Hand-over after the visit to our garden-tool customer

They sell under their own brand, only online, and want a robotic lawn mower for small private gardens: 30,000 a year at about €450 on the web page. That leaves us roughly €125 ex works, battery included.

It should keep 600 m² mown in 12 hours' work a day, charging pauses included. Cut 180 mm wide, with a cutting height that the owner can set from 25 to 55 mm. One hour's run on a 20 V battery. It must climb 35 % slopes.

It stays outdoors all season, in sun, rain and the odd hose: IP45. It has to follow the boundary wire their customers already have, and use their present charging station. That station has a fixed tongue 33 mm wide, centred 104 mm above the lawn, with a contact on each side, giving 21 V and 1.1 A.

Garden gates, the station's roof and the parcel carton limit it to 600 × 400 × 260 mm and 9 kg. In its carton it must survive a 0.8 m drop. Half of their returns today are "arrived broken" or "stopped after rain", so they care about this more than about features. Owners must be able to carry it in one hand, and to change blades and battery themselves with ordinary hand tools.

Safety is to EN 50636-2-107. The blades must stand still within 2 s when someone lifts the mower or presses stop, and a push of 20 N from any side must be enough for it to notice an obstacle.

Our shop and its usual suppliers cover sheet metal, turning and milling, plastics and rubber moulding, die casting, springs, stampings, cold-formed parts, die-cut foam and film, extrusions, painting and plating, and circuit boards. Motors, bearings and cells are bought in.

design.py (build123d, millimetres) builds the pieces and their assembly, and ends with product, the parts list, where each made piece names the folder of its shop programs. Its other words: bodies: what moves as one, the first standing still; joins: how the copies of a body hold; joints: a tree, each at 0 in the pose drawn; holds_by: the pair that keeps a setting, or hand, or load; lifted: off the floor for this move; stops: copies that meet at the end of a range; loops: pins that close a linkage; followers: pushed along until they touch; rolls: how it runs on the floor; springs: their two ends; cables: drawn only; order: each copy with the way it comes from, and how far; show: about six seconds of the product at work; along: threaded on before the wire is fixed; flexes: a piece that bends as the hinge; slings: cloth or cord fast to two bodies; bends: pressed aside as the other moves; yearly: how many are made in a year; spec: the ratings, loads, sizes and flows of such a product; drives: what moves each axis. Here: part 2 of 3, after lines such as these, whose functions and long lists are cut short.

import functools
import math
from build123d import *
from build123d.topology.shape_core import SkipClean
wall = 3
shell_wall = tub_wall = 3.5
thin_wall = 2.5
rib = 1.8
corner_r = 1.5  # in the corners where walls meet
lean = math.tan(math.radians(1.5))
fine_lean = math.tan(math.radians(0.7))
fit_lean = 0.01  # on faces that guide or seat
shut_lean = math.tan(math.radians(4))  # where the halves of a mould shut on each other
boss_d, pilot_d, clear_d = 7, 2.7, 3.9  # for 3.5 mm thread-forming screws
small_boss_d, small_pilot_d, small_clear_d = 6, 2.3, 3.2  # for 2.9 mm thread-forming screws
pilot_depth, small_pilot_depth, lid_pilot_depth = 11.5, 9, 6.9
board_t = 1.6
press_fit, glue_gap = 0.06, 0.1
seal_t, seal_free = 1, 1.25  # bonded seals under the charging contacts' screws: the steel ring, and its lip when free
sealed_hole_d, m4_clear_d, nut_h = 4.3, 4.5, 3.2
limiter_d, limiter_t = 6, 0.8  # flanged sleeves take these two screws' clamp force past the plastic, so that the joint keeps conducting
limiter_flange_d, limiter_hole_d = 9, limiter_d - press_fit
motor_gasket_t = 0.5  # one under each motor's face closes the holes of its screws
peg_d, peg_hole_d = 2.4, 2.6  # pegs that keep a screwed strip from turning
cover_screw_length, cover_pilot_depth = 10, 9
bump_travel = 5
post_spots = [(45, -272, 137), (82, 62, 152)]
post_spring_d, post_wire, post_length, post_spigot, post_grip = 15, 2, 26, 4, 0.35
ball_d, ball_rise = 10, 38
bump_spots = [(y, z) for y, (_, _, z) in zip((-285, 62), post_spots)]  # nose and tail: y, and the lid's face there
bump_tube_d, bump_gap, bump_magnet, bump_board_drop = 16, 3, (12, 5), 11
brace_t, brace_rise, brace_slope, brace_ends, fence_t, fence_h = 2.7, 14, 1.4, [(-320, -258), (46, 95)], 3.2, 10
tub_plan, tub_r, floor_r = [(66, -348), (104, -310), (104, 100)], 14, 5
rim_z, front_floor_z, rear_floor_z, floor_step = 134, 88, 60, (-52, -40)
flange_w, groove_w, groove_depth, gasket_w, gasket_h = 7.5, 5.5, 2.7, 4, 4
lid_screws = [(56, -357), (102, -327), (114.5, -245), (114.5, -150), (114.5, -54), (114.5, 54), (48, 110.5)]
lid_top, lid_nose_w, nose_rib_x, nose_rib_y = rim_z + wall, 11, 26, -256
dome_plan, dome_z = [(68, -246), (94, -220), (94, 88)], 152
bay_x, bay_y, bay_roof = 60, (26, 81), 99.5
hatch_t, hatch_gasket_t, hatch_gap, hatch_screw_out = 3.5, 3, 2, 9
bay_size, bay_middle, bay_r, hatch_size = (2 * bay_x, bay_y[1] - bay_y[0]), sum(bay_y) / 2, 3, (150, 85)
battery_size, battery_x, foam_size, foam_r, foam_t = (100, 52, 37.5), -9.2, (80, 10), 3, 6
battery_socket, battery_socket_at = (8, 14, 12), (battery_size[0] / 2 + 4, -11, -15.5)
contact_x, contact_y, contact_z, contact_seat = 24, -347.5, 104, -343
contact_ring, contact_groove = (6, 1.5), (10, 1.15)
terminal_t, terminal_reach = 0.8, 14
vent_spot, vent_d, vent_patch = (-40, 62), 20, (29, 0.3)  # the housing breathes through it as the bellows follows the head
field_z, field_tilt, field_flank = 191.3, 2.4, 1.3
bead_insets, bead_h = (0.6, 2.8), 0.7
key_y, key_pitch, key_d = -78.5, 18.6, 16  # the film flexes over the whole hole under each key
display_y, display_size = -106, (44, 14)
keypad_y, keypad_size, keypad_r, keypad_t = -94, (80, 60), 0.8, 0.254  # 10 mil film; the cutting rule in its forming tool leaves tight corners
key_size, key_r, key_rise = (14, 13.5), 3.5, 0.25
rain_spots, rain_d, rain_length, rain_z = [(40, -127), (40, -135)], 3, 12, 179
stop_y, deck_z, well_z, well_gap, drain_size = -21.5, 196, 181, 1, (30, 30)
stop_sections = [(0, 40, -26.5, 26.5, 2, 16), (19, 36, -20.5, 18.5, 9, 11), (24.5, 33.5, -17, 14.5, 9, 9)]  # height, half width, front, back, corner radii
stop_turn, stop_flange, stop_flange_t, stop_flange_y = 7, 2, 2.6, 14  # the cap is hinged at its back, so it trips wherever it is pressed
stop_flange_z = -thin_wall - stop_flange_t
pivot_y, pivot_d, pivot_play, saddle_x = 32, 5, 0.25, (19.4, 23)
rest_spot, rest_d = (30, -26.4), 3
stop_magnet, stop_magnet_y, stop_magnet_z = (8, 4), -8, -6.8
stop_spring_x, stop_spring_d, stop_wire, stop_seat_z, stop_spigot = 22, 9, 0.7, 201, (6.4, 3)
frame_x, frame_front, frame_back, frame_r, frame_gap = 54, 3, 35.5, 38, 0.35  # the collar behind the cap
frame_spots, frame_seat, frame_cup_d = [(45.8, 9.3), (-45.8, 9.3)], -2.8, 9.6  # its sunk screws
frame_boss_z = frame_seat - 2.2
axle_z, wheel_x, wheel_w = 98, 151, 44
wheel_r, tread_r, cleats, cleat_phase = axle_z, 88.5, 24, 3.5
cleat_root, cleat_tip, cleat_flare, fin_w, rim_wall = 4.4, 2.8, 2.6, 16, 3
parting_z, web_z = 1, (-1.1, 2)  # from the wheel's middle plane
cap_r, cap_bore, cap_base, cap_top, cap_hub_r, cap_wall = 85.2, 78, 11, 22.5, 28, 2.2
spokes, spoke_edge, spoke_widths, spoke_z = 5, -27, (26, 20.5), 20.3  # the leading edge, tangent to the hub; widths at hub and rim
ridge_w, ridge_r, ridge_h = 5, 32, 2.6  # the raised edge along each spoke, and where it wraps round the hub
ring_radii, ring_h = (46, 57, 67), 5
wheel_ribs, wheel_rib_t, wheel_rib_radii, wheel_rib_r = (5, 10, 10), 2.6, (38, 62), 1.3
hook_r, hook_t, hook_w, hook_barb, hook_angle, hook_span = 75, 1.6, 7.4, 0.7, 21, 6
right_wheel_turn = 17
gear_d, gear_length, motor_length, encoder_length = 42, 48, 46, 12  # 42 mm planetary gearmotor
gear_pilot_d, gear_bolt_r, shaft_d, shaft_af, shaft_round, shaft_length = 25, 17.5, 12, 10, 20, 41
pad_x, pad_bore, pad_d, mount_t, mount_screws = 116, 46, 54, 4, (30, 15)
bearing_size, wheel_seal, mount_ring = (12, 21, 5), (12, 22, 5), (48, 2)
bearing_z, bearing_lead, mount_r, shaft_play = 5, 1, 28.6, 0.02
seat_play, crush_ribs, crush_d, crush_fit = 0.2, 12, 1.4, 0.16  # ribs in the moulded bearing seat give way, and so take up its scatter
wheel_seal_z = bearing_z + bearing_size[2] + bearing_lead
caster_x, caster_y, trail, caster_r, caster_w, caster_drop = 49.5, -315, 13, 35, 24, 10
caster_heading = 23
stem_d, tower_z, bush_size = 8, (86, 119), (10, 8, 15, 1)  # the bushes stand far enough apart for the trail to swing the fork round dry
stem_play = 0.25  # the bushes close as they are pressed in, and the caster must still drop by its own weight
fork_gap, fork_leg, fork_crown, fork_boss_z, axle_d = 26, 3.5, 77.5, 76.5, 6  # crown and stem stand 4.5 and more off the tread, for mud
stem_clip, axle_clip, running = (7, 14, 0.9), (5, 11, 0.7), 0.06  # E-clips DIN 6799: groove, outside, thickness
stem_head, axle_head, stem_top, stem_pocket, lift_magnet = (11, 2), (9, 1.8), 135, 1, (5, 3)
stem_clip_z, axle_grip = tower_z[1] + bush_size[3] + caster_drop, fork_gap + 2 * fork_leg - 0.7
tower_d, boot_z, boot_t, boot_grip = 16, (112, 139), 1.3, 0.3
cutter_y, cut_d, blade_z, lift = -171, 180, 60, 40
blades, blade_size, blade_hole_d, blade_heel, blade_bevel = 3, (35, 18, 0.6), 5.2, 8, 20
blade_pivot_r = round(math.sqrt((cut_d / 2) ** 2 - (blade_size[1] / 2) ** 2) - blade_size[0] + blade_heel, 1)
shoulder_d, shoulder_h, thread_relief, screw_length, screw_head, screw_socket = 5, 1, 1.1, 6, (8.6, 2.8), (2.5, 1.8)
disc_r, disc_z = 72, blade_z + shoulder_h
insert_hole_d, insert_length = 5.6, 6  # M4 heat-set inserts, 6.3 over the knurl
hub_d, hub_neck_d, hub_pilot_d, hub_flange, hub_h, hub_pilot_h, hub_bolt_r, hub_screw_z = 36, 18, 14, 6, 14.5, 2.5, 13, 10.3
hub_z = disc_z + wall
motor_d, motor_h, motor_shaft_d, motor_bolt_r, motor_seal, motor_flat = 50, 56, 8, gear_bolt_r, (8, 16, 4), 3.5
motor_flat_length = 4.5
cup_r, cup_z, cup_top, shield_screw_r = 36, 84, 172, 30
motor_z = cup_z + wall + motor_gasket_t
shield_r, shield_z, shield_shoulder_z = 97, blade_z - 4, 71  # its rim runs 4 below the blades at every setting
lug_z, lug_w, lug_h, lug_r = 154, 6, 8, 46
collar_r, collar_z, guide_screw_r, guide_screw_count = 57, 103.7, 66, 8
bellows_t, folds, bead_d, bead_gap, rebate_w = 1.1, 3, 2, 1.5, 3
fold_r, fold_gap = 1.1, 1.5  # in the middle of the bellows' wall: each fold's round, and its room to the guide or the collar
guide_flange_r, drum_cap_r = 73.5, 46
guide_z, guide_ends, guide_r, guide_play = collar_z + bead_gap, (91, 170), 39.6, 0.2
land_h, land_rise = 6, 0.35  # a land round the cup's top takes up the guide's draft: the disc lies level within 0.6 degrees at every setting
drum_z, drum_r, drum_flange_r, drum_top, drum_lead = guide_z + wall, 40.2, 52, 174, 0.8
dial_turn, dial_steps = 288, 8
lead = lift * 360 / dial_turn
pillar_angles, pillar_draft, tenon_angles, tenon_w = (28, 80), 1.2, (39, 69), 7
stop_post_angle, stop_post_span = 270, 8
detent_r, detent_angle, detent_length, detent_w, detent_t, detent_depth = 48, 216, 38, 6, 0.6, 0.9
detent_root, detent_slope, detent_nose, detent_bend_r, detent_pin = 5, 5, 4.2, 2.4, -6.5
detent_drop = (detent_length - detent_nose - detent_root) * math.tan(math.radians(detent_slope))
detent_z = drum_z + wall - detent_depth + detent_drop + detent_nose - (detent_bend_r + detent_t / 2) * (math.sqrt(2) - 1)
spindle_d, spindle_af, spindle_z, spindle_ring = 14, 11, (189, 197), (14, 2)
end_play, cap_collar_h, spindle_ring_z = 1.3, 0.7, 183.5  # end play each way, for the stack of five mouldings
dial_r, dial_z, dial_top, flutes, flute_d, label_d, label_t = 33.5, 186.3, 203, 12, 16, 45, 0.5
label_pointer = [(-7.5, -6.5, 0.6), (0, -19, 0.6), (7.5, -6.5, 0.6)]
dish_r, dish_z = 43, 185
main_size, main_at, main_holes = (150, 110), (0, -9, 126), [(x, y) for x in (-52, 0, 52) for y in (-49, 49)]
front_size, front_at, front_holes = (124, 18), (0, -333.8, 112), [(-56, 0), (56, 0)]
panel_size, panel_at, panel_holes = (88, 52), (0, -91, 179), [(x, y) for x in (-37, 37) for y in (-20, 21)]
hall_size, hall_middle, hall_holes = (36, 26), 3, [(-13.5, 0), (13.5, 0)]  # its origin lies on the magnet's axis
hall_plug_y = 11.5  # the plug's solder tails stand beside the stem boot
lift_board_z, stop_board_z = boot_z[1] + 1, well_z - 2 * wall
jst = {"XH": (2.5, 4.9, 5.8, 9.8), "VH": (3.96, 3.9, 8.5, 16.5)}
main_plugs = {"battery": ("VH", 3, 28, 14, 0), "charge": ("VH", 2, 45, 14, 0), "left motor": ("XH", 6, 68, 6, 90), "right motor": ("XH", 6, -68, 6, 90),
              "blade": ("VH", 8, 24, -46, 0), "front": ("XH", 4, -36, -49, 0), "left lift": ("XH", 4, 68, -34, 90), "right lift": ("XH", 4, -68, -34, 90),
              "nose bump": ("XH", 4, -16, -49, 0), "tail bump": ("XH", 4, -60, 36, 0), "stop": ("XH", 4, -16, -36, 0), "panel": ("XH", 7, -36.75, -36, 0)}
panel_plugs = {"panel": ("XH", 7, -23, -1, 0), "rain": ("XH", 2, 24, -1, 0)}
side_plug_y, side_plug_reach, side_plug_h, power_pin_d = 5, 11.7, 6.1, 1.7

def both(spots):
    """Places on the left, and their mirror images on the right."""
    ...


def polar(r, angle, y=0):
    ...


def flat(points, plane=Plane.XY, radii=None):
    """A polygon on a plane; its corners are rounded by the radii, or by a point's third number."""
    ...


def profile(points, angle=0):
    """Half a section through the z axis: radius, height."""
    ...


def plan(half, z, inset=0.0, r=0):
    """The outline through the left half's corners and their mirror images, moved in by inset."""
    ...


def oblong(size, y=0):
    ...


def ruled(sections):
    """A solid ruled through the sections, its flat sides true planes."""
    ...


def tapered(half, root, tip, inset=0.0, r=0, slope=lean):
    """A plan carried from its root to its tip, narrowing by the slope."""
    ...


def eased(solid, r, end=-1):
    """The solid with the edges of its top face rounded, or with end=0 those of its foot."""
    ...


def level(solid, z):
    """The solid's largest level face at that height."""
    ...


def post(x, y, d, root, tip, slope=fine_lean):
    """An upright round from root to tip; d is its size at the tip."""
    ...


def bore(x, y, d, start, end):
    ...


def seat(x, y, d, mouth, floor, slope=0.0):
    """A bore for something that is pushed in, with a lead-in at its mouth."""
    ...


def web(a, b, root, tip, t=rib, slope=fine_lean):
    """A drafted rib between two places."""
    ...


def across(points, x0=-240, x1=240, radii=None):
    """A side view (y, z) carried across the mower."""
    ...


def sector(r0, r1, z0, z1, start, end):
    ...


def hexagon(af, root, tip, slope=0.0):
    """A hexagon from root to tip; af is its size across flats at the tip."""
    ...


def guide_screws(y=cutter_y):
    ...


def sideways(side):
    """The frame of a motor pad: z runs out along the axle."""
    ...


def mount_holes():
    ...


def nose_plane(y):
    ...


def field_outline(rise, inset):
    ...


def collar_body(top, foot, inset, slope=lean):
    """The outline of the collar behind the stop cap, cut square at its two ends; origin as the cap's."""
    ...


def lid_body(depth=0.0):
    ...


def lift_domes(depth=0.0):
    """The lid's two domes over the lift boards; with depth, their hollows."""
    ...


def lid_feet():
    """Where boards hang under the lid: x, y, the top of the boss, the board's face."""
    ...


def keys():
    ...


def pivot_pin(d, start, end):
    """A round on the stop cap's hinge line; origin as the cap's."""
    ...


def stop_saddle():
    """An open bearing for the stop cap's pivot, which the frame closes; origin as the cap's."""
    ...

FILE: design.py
def make_lid():
    spigot_d = post_spring_d - 2 * post_wire + post_grip
    with BuildPart() as lid:
        add(tapered(tub_plan, rim_z, lid_top, -flange_w, tub_r))
        add([post(x, y, boss_d + 3, rim_z, lid_top) for x, y in both(lid_screws[1:])])
        add(tapered(oblong((2 * lid_screws[0][0] + lid_nose_w, lid_nose_w), lid_screws[0][1]), rim_z, lid_top, r=5, slope=fine_lean))
        add([lid_body(), *lift_domes()])
        fillet(level(lid.part, lid_top).inner_wires().edges(), corner_r)
        fillet(level(lid.part, well_z).edges().filter_by(lambda edge: edge.center().Y < stop_y + frame_back - 1), 1)
        add([lid_body(wall), *lift_domes(wall)], mode=Mode.SUBTRACT)
        # Lip that centres it in the tub, and ribs under the nose
        add(tapered(tub_plan, rim_z, rim_z - 3, tub_wall + 0.4, tub_r) - tapered(tub_plan, rim_z - 3, rim_z, tub_wall + 0.4 + rib, tub_r))
        add([web((-99.5, nose_rib_y), (99.5, nose_rib_y), rim_z + 0.5, rim_z - 5)]
            + [web((x, tub_plan[0][1] + 4.5), (x, nose_rib_y), rim_z + 0.5, rim_z - 5) for x in (nose_rib_x, -nose_rib_x)])
        # Spigots of the shell posts, and the fences that end the shell's travel at nose and tail
        add([bore(x, y, spigot_d, z, z + post_spigot - 0.5) + post(x, y, spigot_d - 1, z + post_spigot - 0.5, z + post_spigot,
                                                                   1) - post(x, y, spigot_d - 4, z + post_spigot, z) for x, y, z in both(post_spots)])
        fence = bump_tube_d / 2 + bump_travel + 0.1
        section = [(fence - 2, -1), (fence + fence_t + 2, -1), (fence + fence_t + 2, 0), (fence + fence_t, 0, corner_r), (fence + fence_t - 0.4, fence_h),
                   (fence + 0.1, fence_h), (fence, 0, corner_r), (fence - 2, 0)]
        add([Pos(0, y, z) * Solid.revolve(profile(section, a + 6), 168, Axis.Z) for y, z in bump_spots for a in (0, 180)])
        # The stop cap's saddles and spring spigots, and two pips on which it lands well above the dirt on the well's floor
        saddle = Pos(0, stop_y, deck_z) * stop_saddle()
        rest_z = deck_z + stop_flange_z - (pivot_y - rest_spot[1] + rest_d / 2) * math.tan(math.radians(stop_turn))
        add([saddle, saddle.mirror(Plane.YZ)] + [post(x, stop_y + y, rest_d, well_z - 1, rest_z) for x, y in both([rest_spot])])
        add([post(x, stop_y, stop_spigot[0], well_z - 1, well_z + stop_spigot[1], 0.1) for x in (stop_spring_x, -stop_spring_x)])
        add([post(x, stop_y + y, small_boss_d, well_z - 1, deck_z + frame_boss_z) for x, y in frame_spots])  # blind bosses for the collar
        # The bead round the keypad's sides and back
        bead = [ruled([field_outline(rise, inset + way * rise) for rise in (-0.3, bead_h)]) for inset, way in zip(bead_insets, (1, -1))]
        add((bead[0] - bead[1]).split(nose_plane(keypad_y - keypad_size[1] / 2), Keep.BOTTOM))
        # Bearing of the dial's spindle, bosses of boards and electrodes
        add([post(0, cutter_y, spindle_d + 5.5, dish_z - 1, drum_top + wall + cap_collar_h + end_play),
             post(0, cutter_y, spindle_d + 7.5, dish_z - 1, spindle_z[0] - end_play)])
        add([post(x, stop_y + stop_magnet_y + y, small_boss_d, well_z - 1, well_z + wall) for x, y in hall_holes])
        add([post(x, y, small_boss_d, top, face) for x, y, top, face in lid_feet()])
        add([post(x, y, 6.5, field_z - 4.5, rain_z + 3.5) for x, y in rain_spots])
        holes = [bore(x, y, clear_d, rim_z - 1, lid_top + 1) for x, y in both(lid_screws)]
        holes += [bore(x, y, small_pilot_d, face, face + lid_pilot_depth) for x, y, top, face in lid_feet()]
        holes += [post(0, cutter_y, spindle_d + 0.25, drum_top, spindle_z[0], fit_lean), bore(0, cutter_y, spindle_d + 3.2, spindle_ring_z, dial_top)]
        holes += [post(x, stop_y, 3, well_z - wall, well_z + 1, lean) for x in (stop_spring_x, -stop_spring_x)]
        holes += [bore(x, stop_y + y, small_pilot_d, deck_z + frame_boss_z, deck_z + frame_boss_z - small_pilot_depth) for x, y in frame_spots]
        holes += [bore(x, y, rain_d + glue_gap, rain_z, deck_z) for x, y in rain_spots] + [bore(*vent_spot, vent_d, dome_z - 4, dome_z + 1)]
        holes += [bore(x, y, key_d, field_z - 5, deck_z) for x, y in keys()] + [tapered(oblong(display_size, display_y), field_z - 7, deck_z, r=2, slope=-lean)]
        add(holes, mode=Mode.SUBTRACT)
        ticks = [Pos(Y=cutter_y) * Rot(Z=-90 - k * dial_turn / dial_steps) * Solid.make_box(4.5, 1.2, 1, Plane((dial_r + 2, -0.6, dish_z - 0.4)))
                 for k in range(dial_steps + 1)]
        add(ticks, mode=Mode.SUBTRACT)
    return lid.part


def key_pillows(depth=0.0):
    """The four embossed keys; with depth, their hollows."""
    foot, slope = keypad_t - depth, 2
    return [Pos(x, y - keypad_y) * tapered(oblong(key_size), foot, foot + key_rise, depth * (math.hypot(1, slope) - slope), key_r, slope) for x, y in keys()]


def make_keypad_film():
    """One unbroken smoked film, bonded all round, seals the keys' and display's holes; the digits shine through it, and its pillows give under a finger."""
    with BuildPart() as film:
        with BuildSketch():
            RectangleRounded(*keypad_size, keypad_r)
        extrude(amount=keypad_t)
        add(key_pillows())
        add(key_pillows(keypad_t), mode=Mode.SUBTRACT)
    return film.part


def stop_outline(row, z, inset=0.0):
    _, half, front, back, *radii = row
    return plan([(half, front), (half, back)], z, inset, tuple(radii))


def make_stop_cap():
    """Its origin lies in the console's face."""
    foot, crown, tongue_x = stop_sections[0], stop_sections[-1], saddle_x[0] - 0.3
    with BuildPart() as cap:
        loft([stop_outline(foot, stop_flange_z, -0.15)] + [stop_outline(row, row[0]) for row in stop_sections], ruled=True)
        fillet(cap.edges().group_by(Axis.Z)[-1], 1.5)
        # Flanges round its back corners, which catch under the collar, and the tongue with the two pivots
        flange = stop_outline(foot, stop_flange_z, -stop_flange).split(nose_plane(stop_flange_y), Keep.BOTTOM).split(Plane.YZ.offset(saddle_x[1] + 2))
        extrude([flange, flange.mirror(Plane.YZ)], stop_flange_t, dir=(0, 0, 1))
        extrude(plan([(tongue_x, foot[3] - 1), (tongue_x, pivot_y + 1.5)], stop_flange_z), stop_flange_t - 0.5)
        add([pivot_pin(pivot_d, side * (tongue_x - 6), side * (saddle_x[1] + 0.7)) for side in (1, -1)])
        inside = [stop_outline(foot, stop_flange_z, thin_wall - 0.2)] + [stop_outline(row, row[0] - k * thin_wall / 2, thin_wall)
                                                                         for k, row in enumerate(stop_sections)]
        add(eased(Solid.make_loft([section.outer_wire() for section in inside], ruled=True), corner_r), mode=Mode.SUBTRACT)
        # Seats of the springs, and the magnet's pocket
        roof, seat_z = crown[0] - thin_wall, stop_seat_z - deck_z
        for x in (stop_spring_x, -stop_spring_x):
            add(post(x, 0, stop_spring_d, roof, seat_z) + post(x, 0, stop_spigot[0], seat_z, seat_z - stop_spigot[1], 0.1)
                - post(x, 0, stop_spigot[0] - 2.4, seat_z - stop_spigot[1], roof, fit_lean))
        add(post(0, stop_magnet_y, stop_magnet[0] + 2.4, roof, stop_magnet_z) - post(0, stop_magnet_y, stop_magnet[0] - 1.8, stop_magnet_z, roof)
            - seat(0, stop_magnet_y, stop_magnet[0] + glue_gap, stop_magnet_z, stop_magnet_z + stop_magnet[1]))
    return cap.part


def make_stop_frame():
    """A collar round the stop cap's back, flush with the console, under which the cap's flange and pivots catch; origin as the cap's."""
    depth = well_z + 2 - deck_z
    with BuildPart() as frame:
        add(collar_body(0, depth, frame_gap))
        room = collar_body(-thin_wall, depth - 1, frame_gap + 2.1, -fine_lean)
        add(eased(room, 1), mode=Mode.SUBTRACT)
        add([post(x, y, frame_cup_d, -1, frame_boss_z) for x, y in frame_spots])
        add([Pos(x, y) * (bore(0, 0, small_clear_d, 0, depth) + post(0, 0, small_boss_d, 0, frame_seat)) for x, y in frame_spots], mode=Mode.SUBTRACT)
        loft([stop_outline(stop_sections[0], z, -well_gap + 0.3 + fine_lean * z) for z in (0, depth)], mode=Mode.SUBTRACT)
        add(tapered(oblong((2 * saddle_x[1] + 4, 14), frame_back - 3), depth - 1, -thin_wall), mode=Mode.SUBTRACT)  # open to the drain
    return frame.part


def make_stop_spring():
    with BuildPart() as spring:
        add(bore(0, 0, stop_spring_d, 0, stop_seat_z - well_z))
        add(bore(0, 0, stop_spring_d - 2 * stop_wire, 0, stop_seat_z - well_z), mode=Mode.SUBTRACT)
    return spring.part


# ---------------------------------------------------------------- Wheel drives: z runs out along the axle
shaft_end = pad_x + shaft_length - wheel_x


def cleat(end):
    """A cleat from the parting to one side of the wheel, flared at its root, with its outer corner broken."""
    def section(z, top, less):
        side = [(tread_r - 1.5, cleat_root / 2 + cleat_flare + 1.5 - less), (tread_r + cleat_flare - 1, cleat_root / 2 - less), (top, cleat_tip / 2 - less)]
        return flat([(r, -w) for r, w in side] + side[::-1], Plane.XY.offset(z))
    return ruled([section(parting_z, wheel_r, 0), section(end - math.copysign(2, end), wheel_r - 0.3, 0.35), section(end, wheel_r - 2, 0.4)])


def wheel_pockets(inner, outer, count, mouth):
    """The rooms between the ribs and two rings on the wheel's inner side, every corner rounded."""
    def outline(z):
        less = fine_lean * (z - mouth)
        apex, angle = (wheel_rib_t / 2 + less) / math.sin(math.pi / count), 180 / count
        with BuildSketch() as pocket:
            Circle(outer - less)
            Circle(inner + less, mode=Mode.SUBTRACT)
            add(Pos(Y=apex) * flat([(0, 0), polar(2 * outer, 90 - angle), polar(2 * outer, 90 + angle)]), mode=Mode.INTERSECT)
            fillet(pocket.vertices(), wheel_rib_r + 0.5 - less)
        return Pos(Z=z) * pocket.face()
    room = eased(Solid.make_loft([outline(z).outer_wire() for z in (mouth, web_z[0])], ruled=True), wheel_rib_r)
    return [Rot(Z=hook_angle + 180 / wheel_ribs[-1] + (k + 0.5) * 360 / count - 90) * room for k in range(count)]


def make_drive_wheel():
    half, hub_r, socket_z = wheel_w / 2, shaft_af / 2 + 3.5, shaft_end - shaft_length + shaft_round + 0.5
    with BuildPart() as wheel:
        revolve(profile([(0, shaft_end + wall), (hub_r, shaft_end + wall), (hub_r + 0.2, web_z[1], 1), (cap_r + 0.1, web_z[1], 0.8),
                         (cap_r + 0.4, half), (tread_r - 0.3, half),
                         (tread_r, parting_z), (tread_r - 0.3, -half), (tread_r - rim_wall, -half), (tread_r - rim_wall - 0.15, socket_z),
                         (0, socket_z)]), Axis.Z)
        # Two staggered rows of cleats, with a pointed fin where each inner one begins
        outer, inner = cleat(half), cleat(-half)
        fin = Solid.extrude(flat([(tread_r - 1.5, -fin_w / 2), (tread_r + 3, -fin_w / 2 + 1), (tread_r + 4, -3.5), (wheel_r, -cleat_tip / 2),
                                  (wheel_r, cleat_tip / 2), (tread_r + 4, 3.5),
                                  (tread_r + 3, fin_w / 2 - 1), (tread_r - 1.5, fin_w / 2)], Plane.XY.offset(parting_z)), (0, 0, 2))
        angles = [cleat_phase + k * 360 / cleats for k in range(cleats)]
        add([Rot(Z=a) * outer for a in angles] + [Rot(Z=a + 180 / cleats) * (inner + fin) for a in angles])
        # Pockets on the inner side leave ribs and rings standing
        edges = [hub_r, *(r + way * wheel_rib_t / 2 for r in wheel_rib_radii for way in (-1, 1)), tread_r - rim_wall - 0.2]
        add([pocket for band in zip(edges[::2], edges[1::2], wheel_ribs) for pocket in wheel_pockets(*band, socket_z)], mode=Mode.SUBTRACT)
        # Hexagon for the shaft, with a lead-in; slots for the cover's hooks
        add([hexagon(shaft_af + 0.03, socket_z, shaft_end, fit_lean), post(0, 0, shaft_af, socket_z, socket_z + 1.2, 1),
             bore(0, 0, 5.5, 0, half)], mode=Mode.SUBTRACT)
        slots = [hook_angle + k * 360 / spokes for k in range(spokes)]
        add([sector(hook_r - 0.25, hook_r + hook_t + hook_barb + 0.3, web_z[0] - 1, web_z[1] + 1, a - hook_span / 2 - 0.2, a + hook_span / 2 + 0.2)
             for a in slots], mode=Mode.SUBTRACT)
    return wheel.part


def spoke_field(depth=0.0):
    """The sunk face beside a spoke's raised edge, which runs along the spoke and curls round the hub."""
    def outline(z):
        grown = spoke_z - depth - z - 0.4 * depth
        with BuildSketch() as field:
            with Locations((0, spoke_edge + ridge_w + grown)):
                Rectangle(cap_r, 34, align=Align.MIN)
            Circle(ridge_r + grown, mode=Mode.SUBTRACT)
            fillet(field.vertices().group_by(Axis.Y)[0].sort_by(Axis.X)[0], 4.5 - grown)
        return Pos(Z=z) * field.face()
    return Solid.make_loft([outline(spoke_z - depth + rise).outer_wire() for rise in (0.5, -ridge_h)], ruled=True)


def spoke(depth=0.0):
    """A spoke with nearly parallel sides, of which the leading one is tangent to the hub; with depth, its hollow."""
    rings, edge, top, foot = [], spoke_edge + depth, spoke_z - depth, cap_base - bool(depth)
    for s, width in zip((0, cap_r), (spoke_widths[0] + 2.5, spoke_widths[1] - 0.5)):
        trailing = spoke_edge + width - depth
        section = [(edge - 0.5, foot), (edge, top, 1.2 - 0.3 * depth), (trailing - 0.3, top), (trailing + 0.4, foot)]
        rings.append(flat(section, Plane.YZ.offset(s)).outer_wire())
    return (Solid.make_loft(rings, ruled=True) - spoke_field(depth)) & post(0, 0, 2 * (cap_bore - 2 * depth), 0, 40, lean)


def hook_flanks():
    """A hook lies between these two faces, which widen toward its root."""
    half = [(hook_w / 2 + shut_lean * (z - web_z[0]), z) for z in (web_z[0] - 5, cap_base + 2)]
    return across(half + [(-w, z) for w, z in half[::-1]], cap_hub_r, cap_r)

@functools.cache
def make_left_wheel_cover():
    turns = [Rot(Z=k * 360 / spokes) for k in range(spokes)]
    hub_top, skirt = cap_top + 2, cap_wall
    with BuildPart() as cover:
        # Spokes, the three rings between them, and the rim
        add([turn * spoke() for turn in turns])
        for r in ring_radii:
            revolve(profile([(r - 2, cap_base), (r + 2, cap_base), (r + 1.1, cap_base + ring_h, 0.8), (r - 1.1, cap_base + ring_h, 0.8)]), Axis.Z)
        revolve(profile([(hook_r, cap_base), (cap_bore - 0.6, cap_top - 1), (cap_bore + 0.6, cap_top), (cap_r - 0.8, cap_top),
                         (cap_r, cap_top - 0.8), (cap_r, cap_top - skirt),
                         (cap_bore + skirt - 0.4, cap_top - skirt, 1.2), (hook_r + skirt, cap_base)]), Axis.Z)
        revolve(profile([(hook_r + skirt, cap_base), (cap_bore + skirt - 0.4, cap_top - skirt, 1.2), (cap_r, cap_top - skirt),
                         (cap_r, cap_base)]), Axis.Z, mode=Mode.SUBTRACT)
        # The hub, with its raised ring
        revolve(profile([(0, hub_top + 0.6), (12.5, hub_top + 0.6), (13.6, hub_top + 1.6), (16.4, hub_top + 1.6), (17.4, hub_top),
                         (cap_hub_r - 1.5, cap_top - 0.5), (cap_hub_r - 0.3, cap_top - 2),
                         (cap_hub_r, cap_base), (cap_hub_r - 0.2, web_z[1]), (0, web_z[1])]), Axis.Z)
        revolve(profile([(0, hub_top - 1.8), (17, hub_top - 2), (cap_hub_r - 2.7, cap_top - 2.8, 2), (cap_hub_r - 2.2, web_z[1]),
                         (0, web_z[1])]), Axis.Z, mode=Mode.SUBTRACT)
        add([turn * (spoke(skirt) - post(0, 0, 2 * cap_hub_r, 40, 0, lean)) for turn in turns], mode=Mode.SUBTRACT)
        # Snap hooks that catch behind the wheel's web, where a finger presses them free
        catch = web_z[0] - 0.1
        tip = hook_r - 0.2
        hook = [(hook_r, cap_base), (hook_r + hook_t + 0.2, cap_base), (tip + hook_t, catch - 3), (tip + 0.4, catch - 3), (tip - hook_barb, catch - 0.5),
                (tip - hook_barb, catch), (tip, catch)]
        arm = Solid.revolve(profile(hook, -hook_span), 2 * hook_span, Axis.Z) & hook_flanks()
        add([turn * Rot(Z=hook_angle) * arm for turn in turns])
    return cover.part


def make_right_wheel_cover():
    with BuildPart() as cover:
        add(make_left_wheel_cover())
        mirror(about=Plane.XZ, mode=Mode.REPLACE)
    return cover.part


def gear_bolts():
    return [polar(gear_bolt_r, angle) for angle in range(0, 360, 90)]


def make_motor_mount():
    """Carries the gearmotor, the outer bearing and the seal."""
    ring_r, nose_r = (mount_ring[0] + mount_ring[1]) / 2, wheel_seal[1] / 2 + 2
    top, lip, seat_r = wheel_seal_z + wheel_seal[2], gear_d / 2 + 0.15, (bearing_size[1] + seat_play) / 2
    with BuildPart() as mount:
        revolve(profile([(gear_pilot_d / 2 + 0.05, 0), (lip, 0), (lip + 0.1, -3), (pad_bore / 2 - 0.5, -3), (pad_bore / 2 - 0.15, -2.4),
                         (pad_bore / 2 - 0.15, 0), (mount_r, 0), (mount_r - 0.1, mount_t),
                         (nose_r + 0.2, mount_t, 0.5), (nose_r, top), (wheel_seal[1] / 2 + 0.4, top), (wheel_seal[1] / 2, top - 0.6),
                         (wheel_seal[1] / 2 - 0.05, wheel_seal_z), (seat_r, wheel_seal_z - bearing_lead), (seat_r, bearing_z),
                         (bearing_size[1] / 2 - 1.2, bearing_z), (bearing_size[1] / 2 - 1.3, 2.2), (gear_pilot_d / 2 + 0.05, 2.2)]), Axis.Z)
        with Locations((0, 0, bearing_z)), PolarLocations((bearing_size[1] - crush_fit + crush_d) / 2, crush_ribs):
            Cylinder(crush_d / 2, bearing_size[2], align=(Align.CENTER, Align.CENTER, Align.MIN))
        for x, y in mount_holes():
            along = Vector(x, y).normalized()
            add(Pos(*(Vector(x, y) - along * 3)) * Rot(Z=math.degrees(math.atan2(y, x))) * tapered(oblong((16, 10)), 0, mount_t, r=4.5))
        revolve(profile([(ring_r - 1.35, 0), (ring_r + 1.35, 0), (ring_r + 1.3, 1.55), (ring_r - 1.3, 1.55)]), Axis.Z, mode=Mode.SUBTRACT)
        add([bore(x, y, clear_d, -1, 5) for x, y in mount_holes()] + [bore(x, y, m4_clear_d, -1, 5) for x, y in gear_bolts()], mode=Mode.SUBTRACT)
    return mount.part


def make_motor_gasket():
    """For the gearmotors and the blade motor, which have the same bolt circle.."""
    with BuildPart() as gasket:
        with BuildSketch():
            Circle(gear_d / 2)
            Circle(gear_pilot_d / 2 + 0.1, mode=Mode.SUBTRACT)
            with Locations(*gear_bolts()):
                Circle(sealed_hole_d / 2, mode=Mode.SUBTRACT)
        extrude(amount=motor_gasket_t)
    return gasket.part


def make_gearmotor_case():
    """Gearbox, motor and encoder; origin in its mounting face."""
    r, end = gear_d / 2, -gear_length - motor_length
    with BuildPart() as case:
        revolve(profile([(shaft_d / 2 + 0.03, 2), (gear_pilot_d / 2, 2), (gear_pilot_d / 2, 0), (r, 0), (r, -gear_length + 4), (r - 1, -gear_length + 4),
                         (r - 1, -gear_length), (r - 0.2, -gear_length), (r - 0.2, end),
                         (r - 2, end), (r - 2.5, end - encoder_length), (0, end - encoder_length), (0, -16), (shaft_d / 2 + 0.03, -16)]), Axis.Z)
        add([bore(x, y, 4, 0, -9) for x, y in gear_bolts()], mode=Mode.SUBTRACT)
    return case.part


def make_gearmotor_shaft():
    with BuildPart() as shaft:
        add([bore(0, 0, shaft_d - shaft_play, -16 - motor_gasket_t, shaft_round - 0.5), post(0, 0, shaft_d - 1, shaft_round - 0.5, shaft_round, 1),
             hexagon(shaft_af, shaft_round - 0.5, shaft_length)])
        add(bore(0, 0, 5, shaft_length, shaft_length - 12), mode=Mode.SUBTRACT)
    return shaft.part


def make_caster_fork():
    top, bush_z, outer = fork_crown + wall, tower_z[0] - bush_size[3], fork_gap / 2 + fork_leg
    side = [(-9, top), (trail + 8.5, top), (trail + 7.5, caster_r - 7.5), (trail - 7, caster_r - 7.5), (-8.5, fork_crown - 7)]
    with BuildPart() as fork:
        add(across(side, -outer, outer, [0, 0, 7, 7, 6]))
        add(Solid.extrude(flat([(-outer, top), (outer, top), (outer - 0.6, 20), (-outer + 0.6, 20)], Plane.XZ.offset(-40)), (0, -60, 0)), mode=Mode.INTERSECT)
        gap = flat([(-fork_gap / 2 + 0.4, fork_crown), (fork_gap / 2 - 0.4, fork_crown), (fork_gap / 2 + 0.2, 20), (-fork_gap / 2 - 0.2, 20)],
                   Plane.XZ.offset(-40), [2, 2])
        add(Solid.extrude(gap, (0, -60, 0)), mode=Mode.SUBTRACT)
        add([post(0, 0, 14, top, bush_z), post(0, 0, 14, top, fork_boss_z)])
        add([web((0, 5), (0, trail + 6), top, top + 3, 2.2)])
        add([seat(0, 0, stem_d - stem_play - press_fit, fork_boss_z, bush_z),
             Pos(0, trail, caster_r) * Rot(Y=90) * bore(0, 0, axle_d, -30, 30)], mode=Mode.SUBTRACT)
    return fork.part


def caster_dome(depth=0.0):
    """Half a caster wheel as a solid; with depth, the room inside it."""
    top, r = caster_w / 2 - depth, caster_r - depth
    edge = Edge.make_bezier((6.6, 0, top), (r - 6 + depth / 3, 0, top), (r - 0.3, 0, top - 3 + depth / 3), (r, 0, 0))
    return Solid.revolve(Face(Wire([edge, *Wire.make_polygon([(r, 0, 0), (0, 0, 0), (0, 0, top), (6.6, 0, top)], close=False).edges()])), 360, Axis.Z)


def make_caster_wheel_half():
    """Two of these are welded together; z runs along the axle from the seam."""
    half = caster_w / 2
    with BuildPart() as shell:
        add([caster_dome(), post(0, 0, 12, half - 1, half + 0.6, 0.5)])
        add(caster_dome(thin_wall), mode=Mode.SUBTRACT)
        # Hub and ribs; each half's pin finds the other's hole
        inside = [web(polar(4, a), polar(caster_r, a), half, 0, 2)
                  for a in range(45, 360, 90)] + [post(0, 0, axle_d + 5, half, 0), post(16, 0, 3.6, half, 0), post(-16, 0, 5.5, half, 0)]
        add([caster_dome(thin_wall / 2) & part for part in inside] + [post(16, 0, 2.4, 0, -3)])
        add([post(0, 0, axle_d + 0.15, 0, half + 0.6, fit_lean), post(-16, 0, 2.45, 0, 9)], mode=Mode.SUBTRACT)
    return shell.part


def clip_groove(clip, d, z, play=running):
    r, top = (d - play) / 2, z + clip[2] + 0.05
    return [(r, z), (clip[0] / 2, z), (clip[0] / 2, top), (r, top)]


def stem_outline(groove=()):
    r, pocket, (head_d, head_h) = (stem_d - stem_play) / 2, (lift_magnet[0] + running) / 2, stem_head
    return [(0, fork_boss_z - head_h), (head_d / 2 - 0.3, fork_boss_z - head_h), (head_d / 2, fork_boss_z - head_h + 0.3),
            (head_d / 2, fork_boss_z), (r, fork_boss_z), *groove,
            (r, stem_top - 0.4), (r - 0.4, stem_top), (pocket, stem_top), (pocket, stem_top - stem_pocket), (0, stem_top - stem_pocket)]


def make_caster_stem():
    with BuildPart() as stem:
        revolve(profile(stem_outline(clip_groove(stem_clip, stem_d, stem_clip_z, stem_play))), Axis.Z)
    return stem.part


def axle_outline(groove=()):
    r, (head_d, head_h), end = (axle_d - running) / 2, axle_head, axle_grip + 3.1
    return [(0, -head_h), (head_d / 2 - 0.3, -head_h), (head_d / 2, 0.3 - head_h), (head_d / 2, 0), (r, 0), *groove, (r, end - 0.5), (r - 0.5, end), (0, end)]


def make_caster_axle():
    with BuildPart() as axle:
        revolve(profile(axle_outline(clip_groove(axle_clip, axle_d, axle_grip))), Axis.Z)
    return axle.part


def make_stem_boot():
    """Stretched over the tower, it keeps what comes up the stem out of the tub."""
    r, (low, top) = tower_d / 2, boot_z
    with BuildPart() as boot:
        revolve(profile([(r - boot_grip, low), (r + boot_t - boot_grip, low), (r + boot_t - 0.45, top, 2), (0, top), (0, top - boot_t),
                         (r - 0.45, top - boot_t, 0.8)]), Axis.Z)
    return boot.part


def make_caster_bush():
    with BuildPart() as bush:
        add([bore(0, 0, bush_size[2], 0, bush_size[3]), bore(0, 0, bush_size[0], 0, -bush_size[1])])
        add(bore(0, 0, stem_d + 0.02, -10, 10), mode=Mode.SUBTRACT)
    return bush.part


# ---------------------------------------------------------------- Cutting head: origin on the floor under the disc
def blade_spots():
    return [(polar(blade_pivot_r, angle), angle) for angle in (90 + k * 360 / blades for k in range(blades))]


def hub_bolts():
    return [polar(hub_bolt_r, 90 + 120 * k) for k in range(3)]


def motor_bolts():
    return [polar(motor_bolt_r, angle) for angle in range(45, 360, 90)]


def shield_screws():
    return [polar(shield_screw_r, angle) for angle in range(0, 360, 90)]


def make_blade():
    length, width, t = blade_size
    land = t / math.tan(math.radians(blade_bevel))
    with BuildPart() as blade:
        extrude(flat([(-width / 2, 0), (width / 2, 0), (width / 2 - land, t), (-width / 2 + land, t)], Plane.YZ.offset(-blade_heel)), length, dir=(1, 0, 0))
        add(bore(0, 0, blade_hole_d, -1, 1), mode=Mode.SUBTRACT)
    return blade.part


def screw_outline(shank):
    """The blade screw's shank, then its shoulder and head."""
    r, top = screw_head[0] / 2, shoulder_h + screw_head[1]
    return [*shank, (shoulder_d / 2, 0), (shoulder_d / 2, shoulder_h), (r, shoulder_h), (r, top - 0.8), (r - 0.7, top), (0, top)]


def make_blade_screw():
    """M4 shoulder screw; origin where the shoulder seats, the thread points down."""
    top = shoulder_h + screw_head[1]
    thread = [(0, -screw_length), (1.5, -screw_length), (2, 0.5 - screw_length), (2, -thread_relief), (1.5, -thread_relief), (1.5, 0)]
    with BuildPart() as screw:
        revolve(profile(screw_outline(thread)), Axis.Z)
        add(hexagon(screw_socket[0], top - screw_socket[1], top), mode=Mode.SUBTRACT)
    return screw.part


def make_blade_disc():
    with BuildPart() as disc:
        revolve(profile([(hub_pilot_d / 2 + 0.05, disc_z), (disc_r - 1, disc_z), (disc_r, disc_z + 1), (disc_r - 0.2, disc_z + 7), (disc_r - 2.4, disc_z + 7),
                         (disc_r - 2.8, hub_z, 1), (hub_pilot_d / 2 + 0.5, hub_z), (hub_pilot_d / 2 + 0.05, hub_z - 0.5)]), Axis.Z)
        add([post(x, y, 2 * insert_hole_d, hub_z, disc_z + insert_length + 3) for (x, y), _ in blade_spots()])
        add([web(polar(hub_d / 2 + 2, a), polar(disc_r - 1.5 - 11 * (k % 2 == 0), a), hub_z, hub_z + 3.5, 2) for k, a in enumerate(range(90, 450, 60))])
        add([bore(x, y, insert_hole_d, disc_z, disc_z + insert_length + 1.5) for (x, y), _ in blade_spots()]
            + [bore(x, y, m4_clear_d, disc_z, hub_z) for x, y in hub_bolts()], mode=Mode.SUBTRACT)
    return disc.part


def make_blade_hub():
    """Origin on the disc; a set screw bears on the flat of the motor's shaft."""
    with BuildPart() as hub:
        revolve(profile([(motor_shaft_d / 2, -hub_pilot_h), (hub_pilot_d / 2 - 0.5, -hub_pilot_h), (hub_pilot_d / 2, 0.5 - hub_pilot_h), (hub_pilot_d / 2, 0),
                         (hub_d / 2 - 0.5, 0), (hub_d / 2, 0.5), (hub_d / 2, hub_flange - 0.5),
                         (hub_d / 2 - 0.5, hub_flange), (hub_neck_d / 2, hub_flange), (hub_neck_d / 2, hub_h - 0.5), (hub_neck_d / 2 - 0.5, hub_h),
                         (motor_shaft_d / 2 + 0.4, hub_h), (motor_shaft_d / 2, hub_h - 0.4)]), Axis.Z)
        add([bore(x, y, 4, 0, hub_flange) for x, y in hub_bolts()] + [Pos(Z=hub_screw_z) * Rot(Y=90) * bore(0, 0, 4, 0, hub_d)], mode=Mode.SUBTRACT)
    return hub.part


def make_blade_motor_case():
    r, inner = motor_d / 2, motor_shaft_d / 2 + 0.03
    with BuildPart() as case:
        revolve(profile([(inner, -2), (motor_seal[1] / 2 - 0.05, -2), (motor_seal[1] / 2 - 0.05, 0), (r, 0), (r, 8), (r - 0.6, 8), (r - 0.6, motor_h - 10),
                         (r, motor_h - 10), (r, motor_h - 2), (r - 2, motor_h), (0, motor_h), (0, motor_h - 6), (inner, motor_h - 6)]), Axis.Z)
        add([bore(x, y, 4, 0, 8) for x, y in motor_bolts()], mode=Mode.SUBTRACT)
    return case.part


def make_blade_motor_rotor():
    """Its origin is the case's. The flat is closed at both ends, so that a slack set screw still holds the disc up."""
    tip, screw_z = hub_z - hub_pilot_h - motor_z, hub_z + hub_screw_z - motor_z
    with BuildPart() as rotor:
        add(bore(0, 0, motor_shaft_d, tip, motor_h - 6))
        add(Solid.make_box(2, 10, motor_flat_length, Plane((motor_flat, -5, screw_z - motor_flat_length / 2))), mode=Mode.SUBTRACT)
    return rotor.part


def make_motor_cup():
    floor, seal_r = cup_z + wall, motor_seal[1] / 2
    seal_z, rebate_z = floor - 2 - motor_seal[2], cup_z + bead_gap  # the bellows' bead lies in the rebate
    with BuildPart() as cup:
        revolve(profile([(5.5, seal_z - 1.8), (seal_r + 2.2, seal_z - 1.8), (seal_r + 2.4, cup_z), (cup_r - rebate_w, cup_z),
                         (cup_r - rebate_w + 0.1, rebate_z), (cup_r - 0.4, rebate_z), (cup_r, rebate_z + 0.4), (cup_r, cup_top - land_h - 1),
                         (cup_r + land_rise, cup_top - land_h), (cup_r + land_rise, cup_top),
                         (cup_r - 2.2, cup_top), (cup_r - 3.1, floor, 1.2),
                         (seal_r + 0.4, floor), (seal_r, floor - 0.6), (seal_r, seal_z), (5.5, seal_z)]), Axis.Z)
        add([post(x, y, small_boss_d, floor, floor + 7) for x, y in shield_screws()])
        # The lug runs in the guide's slot and rests on the drum's ramp; the motor's lead leaves above it
        lug = [Plane((0, y, lug_z + lug_h / 2), x_dir=(1, 0, 0), z_dir=(0, 1, 0)) * plan(oblong((lug_w, lug_h)), 0, inset, 2.6)
               for y, inset in ((cup_r - 2, 0), (lug_r, 0.1))]
        loft(lug)
        add(Plane((0, lug_r, lug_z + lug_h / 2), x_dir=(1, 0, 0), z_dir=(0, 1, 0)) * post(0, 0, 2.6, 0, -9, lean), mode=Mode.SUBTRACT)
        add(Plane((0, cup_r, cup_top), x_dir=(1, 0, 0), z_dir=(0, 1, 0)) * tapered(oblong((7, 2 * (cup_top - lug_z - lug_h) - 1)), 1, -5, r=2), mode=Mode.SUBTRACT)
        add([bore(x, y, m4_clear_d, cup_z - 1, floor + 1) for x, y in motor_bolts()]
            + [bore(x, y, small_pilot_d, cup_z, cup_z + 8.4) for x, y in shield_screws()], mode=Mode.SUBTRACT)
    return cup.part


def make_blade_shield():
    """Its rim is closed all round, so that no finger reaches the blades through it."""
    hole_r = motor_bolt_r + 5.5
    with BuildPart() as shield:
        revolve(flat([(hole_r, cup_z), (shield_r - 14, cup_z), (shield_r - 0.4, shield_shoulder_z), (shield_r, shield_z), (shield_r - 2.7, shield_z),
                      (shield_r - 3.3, shield_shoulder_z - 1.1), (shield_r - 15.3, cup_z - wall), (hole_r, cup_z - wall)],
                     Plane.XZ, [0, 5, 3, 0, 0, 1.5, 3]), Axis.Z)
        add([web(polar(shield_screw_r + 6, a), polar(shield_r - 13, a), cup_z - 1, cup_z - 6) for a in range(0, 360, 45)])
        add([bore(x, y, small_clear_d, shield_z, cup_z) for x, y in shield_screws()], mode=Mode.SUBTRACT)
    return shield.part


def bellows_line():
    """The middle of the bellows' wall, from the cuff on the cup to the flange on the collar; three points give each fold's round."""
    inner, outer, start, end = guide_r + fold_gap, collar_r - fold_gap, cup_z + 1, collar_z + bead_gap / 2
    step = (end - start) / (2 * folds + 1)
    crests = enumerate([(outer, fold_r), (inner, -fold_r)] * folds, 1)
    rounds = [(r - bulge * abs(n), start + k * step + n * fold_r) for k, (r, bulge) in crests for n in (-1, 0, 1)]
    return [(cup_r + 1.5, start), *rounds, (outer, end)]


def make_bellows():
    """The shield clamps its lower bead to the cup, the guide its upper one to the collar. Open, round folds of 45 Shore A let the head sink by its weight."""
    line, half = bellows_line(), bellows_t / 2
    rims = [(cup_r - rebate_w / 2, cup_r + 1.6, cup_z + bead_gap / 2), (collar_r + wall / 2, line[-1][0] - 1.5, collar_z + bead_gap / 2)]
    with BuildPart() as bellows:
        for (r0, z0), (r1, z1) in zip(line[::3], line[1::3]):
            revolve(profile([(r0, z0 - half), (r1, z1 - half), (r1, z1 + half), (r0, z0 + half)]), Axis.Z)
        for (r, _), (crest, z) in zip(line[1::3], line[2::3]):
            with BuildSketch(Plane.XZ):
                with Locations((r, z)):
                    Circle(fold_r + half)
                    Circle(fold_r - half, mode=Mode.SUBTRACT)
                with Locations((2 * crest - r, z)):
                    Rectangle(4 * fold_r, 4 * fold_r, mode=Mode.INTERSECT)
            revolve(axis=Axis.Z)
        add(sector(cup_r - 0.3, cup_r + 1.6, cup_z + bead_gap / 2, cup_z + 5.5, 0, 360))
        for bead_r, root_r, z in rims:
            add([sector(*sorted((bead_r, root_r)), z - 0.5, z + 0.5, 0, 360), Pos(Z=z) * Solid.make_torus(bead_r, bead_d / 2)])
    return bellows.part


# ---------------------------------------------------------------- Height unit: origin as the head's
def detent_place():
    """The leaf lies along a tangent of the drum: origin at its screw, x toward its nose."""
    return Rot(Z=detent_angle) * Pos(detent_r, -detent_length, detent_z) * Rot(Z=90)


def make_height_guide():
    """Of acetal and greased, so that the cup slides with a friction of 0.2 or less; hanging on its one lug, it would jam at 0.47."""
    low, top, bore_r = *guide_ends, cup_r + guide_play
    leaf_screw, leaf_pin = ((detent_place() * Pos(X=x)).position for x in (0, detent_pin))
    with BuildPart() as guide:
        revolve(profile([(bore_r, low), (guide_r - 0.6, low), (guide_r - 0.3, guide_z, corner_r), (guide_flange_r, guide_z),
                         (guide_flange_r, drum_z), (guide_r + 0.3, drum_z, 1),
                         (guide_r - 0.4, top), (bore_r + 1.4, top), (bore_r + fit_lean * (top - 1.5 - low), top - 1.5)]), Axis.Z)
        # The slot keeps the cup from turning; the post ends the drum's turn
        add(Pos(Y=guide_r - 2) * tapered(oblong((lug_w + 0.4, 12)), lug_z - lift - 2, top + 1, slope=-fit_lean), mode=Mode.SUBTRACT)
        add(sector(drum_flange_r + 0.6, drum_flange_r + 4, drum_z, drum_z + wall, stop_post_angle - stop_post_span / 2, stop_post_angle + stop_post_span / 2))
        add([post(leaf_screw.X, leaf_screw.Y, small_boss_d, drum_z, detent_z), post(leaf_pin.X, leaf_pin.Y, 4.4, drum_z, detent_z),
             post(leaf_pin.X, leaf_pin.Y, peg_d, detent_z, detent_z + 1.5)])
        add([bore(x, y, clear_d, guide_z, drum_z) for x, y in guide_screws(0)]
            + [bore(leaf_screw.X, leaf_screw.Y, small_pilot_d, guide_z - 1, detent_z)], mode=Mode.SUBTRACT)
    return guide.part


def ramp_z(angle):
    """Height of the drum's edge at that angle; the lug stands at 90 degrees."""
    return lug_z - 0.04 - (angle - 90) * lead / 360


def tenons(grow=0.0):
    """Two tongues on the drum's pillar, by which the cap turns it."""
    return [Rot(Z=angle) * Solid.make_box(1.8 + grow, tenon_w + grow, wall + 1, Plane((drum_r + 0.9 - grow / 2, -tenon_w / 2 - grow / 2, drum_top - 1)))
            for angle in tenon_angles]


def make_height_drum():
    start, sweep_angle = pillar_angles[1], 360 + pillar_angles[0] - pillar_angles[1]
    with BuildPart() as drum:
        revolve(profile([(drum_r, drum_z + drum_lead), (drum_r + drum_lead, drum_z), (drum_flange_r, drum_z), (drum_flange_r, drum_z + wall),
                         (drum_r + 3.7, drum_z + wall, 0.5), (drum_r + 3, drum_top), (drum_r + 0.7, drum_top)]), Axis.Z)
        # The ramp: a left-hand helix cut from the wall's edge
        rings = [profile([(drum_r - 1, ramp_z(a)), (drum_r + 4.5, ramp_z(a)), (drum_r + 4.5, drum_top + 2), (drum_r - 1, drum_top + 2)], a).outer_wire()
                 .rotate(Axis((0, 0, ramp_z(a)), polar(1, a)), pillar_draft * (1 - 2 * (a - start) / sweep_angle))
                 for a in range(start, start + sweep_angle + 1, 7)]
        add(Solid.make_loft(rings), mode=Mode.SUBTRACT)
        add(tenons())
        # A tab meets the guide's post at both ends of the turn; nine notches take the detent
        add(sector(drum_flange_r - 1, drum_flange_r + 4, drum_z, drum_z + wall, stop_post_angle + dial_turn + stop_post_span / 2,
                   stop_post_angle + 360 - stop_post_span / 2))
        notch_r = detent_bend_r + detent_t
        notch = Pos(Z=drum_z + wall - detent_depth + notch_r) * Rot(Y=90) * bore(0, 0, 2 * notch_r, detent_r - detent_w / 2 - 0.5, drum_flange_r + 5)
        add([Rot(Z=detent_angle + k * dial_turn / dial_steps) * notch for k in range(dial_steps + 1)], mode=Mode.SUBTRACT)
    return drum.part


def make_drum_cap():
    top, r = drum_top + wall, spindle_d / 2
    with BuildPart() as cap:
        revolve(profile([(4.4, drum_top), (drum_cap_r, drum_top), (drum_cap_r, top), (r + 3, top), (r + 3, top + cap_collar_h), (r + 0.11, top + cap_collar_h),
                         (r, spindle_z[0] - 0.4), (r - 0.4, spindle_z[0]),
                         (0, spindle_z[0]), (0, spindle_z[0] - 2), (4.2, spindle_z[0] - 2)]), Axis.Z)
        add(hexagon(spindle_af, *spindle_z, fine_lean))
        add(tenons(-press_fit) + [post(0, 0, small_pilot_d, spindle_z[1], spindle_z[0] - 0.4)], mode=Mode.SUBTRACT)
    return cap.part


def detent_line():
    """The middle of the strip, from its tail over its screw to the V at its end."""
    mid = detent_t / 2
    knee = mid - detent_drop
    return [(detent_pin - 3.5, mid), (detent_root, mid), (detent_length - detent_nose, knee), (detent_length, knee - detent_nose),
            (detent_length + detent_nose, knee)]


def make_detent_leaf():
    """Origin under its screw; the V at its end lies in a notch of the drum."""
    with BuildPart() as leaf:
        with BuildSketch(Plane.XZ.offset(-detent_w / 2)):
            with BuildLine():
                FilletPolyline(detent_line(), radius=detent_bend_r + detent_t / 2)
            trace(line_width=detent_t)
        extrude(amount=detent_w)
        add([bore(0, 0, small_clear_d, -1, 1), bore(detent_pin, 0, peg_hole_d, -1, 1)], mode=Mode.SUBTRACT)
    return leaf.part


def make_height_dial():
    """The collar under its hub keeps the spindle's O-ring in the lid."""
    floor, shoulder, collar = spindle_z[1] + 2, dial_top - 3.5, spindle_ring_z + spindle_ring[1] + end_play
    with BuildPart() as dial:
        revolve(profile([(0, dial_top - label_t), (label_d / 2 + 0.2, dial_top - label_t), (label_d / 2 + 0.3, dial_top), (dial_r - 6, dial_top),
                         (dial_r - 0.8, shoulder), (dial_r - 0.3, dial_z + 2.5), (dial_r + 0.6, dial_z + 0.6), (dial_r + 0.6, dial_z),
                         (dial_r - 3.2, dial_z), (dial_r - 4, shoulder - 1.4), (dial_r - 6.8, dial_top - wall), (9, dial_top - wall),
                         (8.8, spindle_z[0]), (spindle_d / 2 + 1.35, spindle_z[0]), (spindle_d / 2 + 1.3, collar), (spindle_d / 2 + 0.15, collar),
                         (spindle_d / 2 + 0.1, spindle_z[0]), (0, spindle_z[0])]), Axis.Z)
        flute = Solid.make_loft([Wire.make_circle(flute_d / 2, Plane((dial_r + out, 0, z)))
                                 for out, z in ((8.8, dial_z + 0.8), (6.1, dial_z + 2.8), (5.3, dial_top + 1))], ruled=True)
        add([Rot(Z=(k + 0.5) * 360 / flutes) * flute for k in range(flutes)], mode=Mode.SUBTRACT)
        add([hexagon(spindle_af + 0.1, *spindle_z, fine_lean), bore(0, 0, small_clear_d, spindle_z[0], dial_top),
             post(0, 0, 8, dial_top, floor)], mode=Mode.SUBTRACT)
    return dial.part


def make_dial_label():
    """Hides the dial's screw; its window is the pointer."""
    with BuildPart() as label:
        with BuildSketch():
            Circle(label_d / 2)
            add(flat(label_pointer), mode=Mode.SUBTRACT)
        extrude(amount=label_t)
    return label.part


# ---------------------------------------------------------------- Boards and plugs
def board(size, holes, pins=(), middle=0):
    with BuildPart() as plate:
        with BuildSketch():
            with Locations((0, middle)):
                RectangleRounded(*size, 2)
            with Locations(*holes):
                Circle(small_clear_d / 2, mode=Mode.SUBTRACT)
            for pin in pins:
                with Locations(pin):
                    Circle(power_pin_d / 2, mode=Mode.SUBTRACT)
        extrude(amount=board_t)
    return plate.part


def make_main_board():
    pins = [(x + (k - (ways - 1) / 2) * jst[series][0], y) for series, ways, x, y, _ in main_plugs.values() if series == "VH" for k in range(ways)]
    return board(main_size, main_holes, pins)


def make_boundary_board():
    return board(front_size, front_holes)


def make_panel_board():
    return board(panel_size, panel_holes)


def make_hall_board():
    return board(hall_size, hall_holes, middle=hall_middle)


def make_bump_board():
    return board(hall_size, hall_holes, middle=hall_middle)


def plug(series, ways):
    """A JST header with its mated plug and latch."""
    pitch, ends, depth, height = jst[series]
    length = pitch * (ways - 1) + ends
    with BuildPart() as housing:
        Box(length, depth, 0.7 * height, align=(Align.CENTER, Align.CENTER, Align.MIN))
        Box(length - 1.2, depth - 1.6, height, align=(Align.CENTER, Align.CENTER, Align.MIN))
        with Locations((0, -depth / 2 + 0.5, 0.6 * height)):
            Box(length / 2, 1, 0.6 * height)
    return housing.part


def side_plug(ways):
    """A side-entry JST XH header with its mated plug; origin between its pins, the wires leave along y."""
    length = jst["XH"][0] * (ways - 1) + jst["XH"][1]
    with BuildPart() as housing:
        with Locations((0, -2.3, 0)):
            Box(length, 11.5, side_plug_h, align=(Align.CENTER, Align.MIN, Align.MIN))
        with Locations((0, 0, side_plug_h / 2)):
            Box(length - 1.2, side_plug_reach, side_plug_h - 2, align=(Align.CENTER, Align.MIN, Align.CENTER))
    return housing.part


def make_ring_terminal():
    with BuildPart() as terminal:
        with BuildSketch():
            Circle(4)
            Rectangle(10, 3, align=(Align.MIN, Align.CENTER))
            Circle(2.15, mode=Mode.SUBTRACT)
        extrude(amount=terminal_t)
        add(Pos(Z=1.7) * Rot(Y=90) * bore(0, 0, 3.4, 8, terminal_reach))
    return terminal.part


def make_battery():
    """The block at its end is the latching socket, which takes its lead from the side of the hatch."""
    with BuildPart() as pack:
        Box(*battery_size, align=(Align.CENTER, Align.CENTER, Align.MAX))
        fillet(pack.edges().filter_by(Axis.X), 6)
        fillet([edge for end in pack.faces().filter_by(Plane.YZ) for edge in end.edges()], 2)
        with Locations(battery_socket_at):
            Box(*battery_socket)
    return pack.part


# ---------------------------------------------------------------- Standard parts
def pan_screw(d, length, head_d, head_h, point):
    """A cross-recessed pan head; point: the length of a thread-forming screw's tip."""
    tip = (0.1 * d, -length) if point else (d / 2 - 0.12 * d, -length)
    with BuildPart() as screw:
        revolve(profile([(0, -length), tip, (d / 2, -length + (point or 0.12 * d)), (d / 2, 0), (head_d / 2, 0), (head_d / 2, 0.55 * head_h),
                         (0.33 * head_d, head_h), (0, head_h)]), Axis.Z)
        with Locations((0, 0, head_h)):
            Box(0.5 * head_d, 0.2 * d, head_h, mode=Mode.SUBTRACT)
            Box(0.2 * d, 0.5 * head_d, head_h, mode=Mode.SUBTRACT)
    return screw.part


def cap_screw(d, length, head_d, key):
    with BuildPart() as screw:
        revolve(profile([(0, -length), (0.38 * d, -length), (d / 2, 0.12 * d - length), (d / 2, 0), (head_d / 2, 0), (head_d / 2, 0.9 * d),
                         (head_d / 2 - 0.1 * d, d), (0, d)]), Axis.Z)
        add(hexagon(key, 0.45 * d, d), mode=Mode.SUBTRACT)
    return screw.part

def ring(bore_d, d, height):
    with BuildPart() as part:
        add(bore(0, 0, d, 0, height))
        if bore_d:
            add(bore(0, 0, bore_d, 0, height), mode=Mode.SUBTRACT)
    return part.part


def o_ring(bore_d, cord):
    with BuildPart() as part:
        Torus((bore_d + cord) / 2, cord / 2)
    return part.part


def lip_seal(bore_d, d, width):
    with BuildPart() as seal:
        revolve(profile([(d / 2, 0), (d / 2, width), (bore_d / 2 + 0.6, width), (bore_d / 2 - 0.15, 1), (bore_d / 2 + 0.8, 0.4),
                         (bore_d / 2 + 1.6, width - 1.4), (d / 2 - 1.2, width - 1.4), (d / 2 - 1.2, 0)]), Axis.Z)
    return seal.part


def bonded_seal(d, bore_d, outside):
    """Its steel ring, on which the screw is drawn tight, and the rubber lip in it."""
    return ring(bore_d, outside, seal_t), Pos(Z=(seal_t - seal_free) / 2) * ring(d, bore_d, seal_free)


def limiter(length, flange_d):
    """Origin under its flange; the knurled sleeve points down, as long as the wall is thick."""
    with BuildPart() as sleeve:
        revolve(profile([(sealed_hole_d / 2, -length), (limiter_d / 2 - 0.3, -length), (limiter_d / 2, 0.3 - length), (limiter_d / 2, 0), (flange_d / 2, 0),
                         (flange_d / 2, limiter_t), (sealed_hole_d / 2, limiter_t)]), Axis.Z)
    return sleeve.part


def e_clip(groove, d, t):
    with BuildPart() as clip:
        add(ring(groove, d, t))
        with Locations((d / 2, 0)):
            Box(d, 0.84 * groove, 4, mode=Mode.SUBTRACT)
    return clip.part


def make_nut():
    with BuildPart() as nut:
        add(hexagon(7, 0, nut_h))
        add(bore(0, 0, 4, 0, 4), mode=Mode.SUBTRACT)
    return nut.part


def make_set_screw():
    with BuildPart() as screw:
        revolve(profile([(0, -5), (1.25, -5), (2, -4.25), (2, 0), (0, 0)]), Axis.Z)
        add(hexagon(2, -2, 0), mode=Mode.SUBTRACT)
    return screw.part


# ---------------------------------------------------------------- Assembly
sides = {"left": 1, "right": -1}
over = Rot(Y=180)
cutter = Pos(Y=cutter_y)
stop_place = Pos(0, stop_y, deck_z)
hatch_z = rear_floor_z - hatch_gap
pads = [sideways(side).location for side in sides.values()]
hubs = [pad * Pos(Z=wheel_x - pad_x) * Rot(Z=turn) for pad, turn in zip(pads, (0, 180 - 2 * hook_angle + right_wheel_turn))]
shafts = [hub * Pos(Z=pad_x - wheel_x) for hub in hubs]
gaskets = [pad * Pos(Z=-motor_gasket_t) for pad in pads] + [cutter * Pos(Z=cup_z + wall) * Rot(Z=45)]
swivels = [Pos(x, y) * Rot(Z=caster_heading) for x, y in both([(caster_x, caster_y)])]
axles = [swivel * Pos(0, trail, caster_r) * Rot(Y=-90 * side) for swivel, side in zip(swivels, sides.values())]
contacts = [Pos(contact_x, contact_y, contact_z), Pos(-contact_x, contact_y, contact_z) * over]
terminals = [Pos(side * contact_x, contact_seat + limiter_t + nut_h, contact_z) * Rot(X=-90) * Rot(Z=90 + 90 * side) for side in sides.values()]
balls = [Pos(x, y, z + ball_rise) for x, y, z in both(post_spots)]
pivots = [cutter * Pos(x, y, disc_z) * Rot(Z=angle) for (x, y), angle in blade_spots()]
halls = {"left lift": Pos(caster_x, caster_y, lift_board_z), "right lift": Pos(-caster_x, caster_y, lift_board_z),
         "stop": Pos(0, stop_y + stop_magnet_y, stop_board_z) * Rot(X=180)}
bumps = {name: Pos(0, y, z - bump_board_drop) * turn for name, (y, z), turn in zip(("nose bump", "tail bump"), bump_spots, (over, Rot(X=180)))}
battery_place = Pos(battery_x, bay_middle, bay_roof)
main_sockets = {name: Pos(*main_at) * Pos(x, y, board_t) * Rot(Z=turn) for name, (_, _, x, y, turn) in main_plugs.items()}
panel_sockets = {name: Pos(*panel_at) * Pos(x, y) * over for name, (_, _, x, y, _) in panel_plugs.items()}
side_sockets = {"front": Pos(*front_at) * Pos(0, side_plug_y, board_t), **{name: place * Pos(0, hall_plug_y, board_t) for name, place in (halls | bumps).items()}}
signal_plugs = [name for name, row in main_plugs.items() if row[:2] == ("XH", 4)]

if __name__ == "__main__":
    screw, small_screw, short_screw = pan_screw(3.5, 13, 6.6, 2.9, 2.8), pan_screw(2.9, 10, 5.5, 2.4, 2.3), pan_screw(2.9, 8, 5.5, 2.4, 2.3)
    m4x8, m4x10, m4x12, m4x16 = pan_screw(4, 8, 8, 3.1, 0), cap_screw(4, 10, 7, 3), cap_screw(4, 12, 7, 3), pan_screw(4, 16, 8, 3.1, 0)
    m5x12, cover_screw, bump_disc, contact_seal = cap_screw(5, 12, 8.5, 4), pan_screw(3.5, cover_screw_length, 6.6, 2.9, 2.8), ring(0, *bump_magnet), o_ring(*contact_ring)
    contact_limiter, motor_gasket = limiter(contact_seat - contact_y, limiter_flange_d), make_motor_gasket()
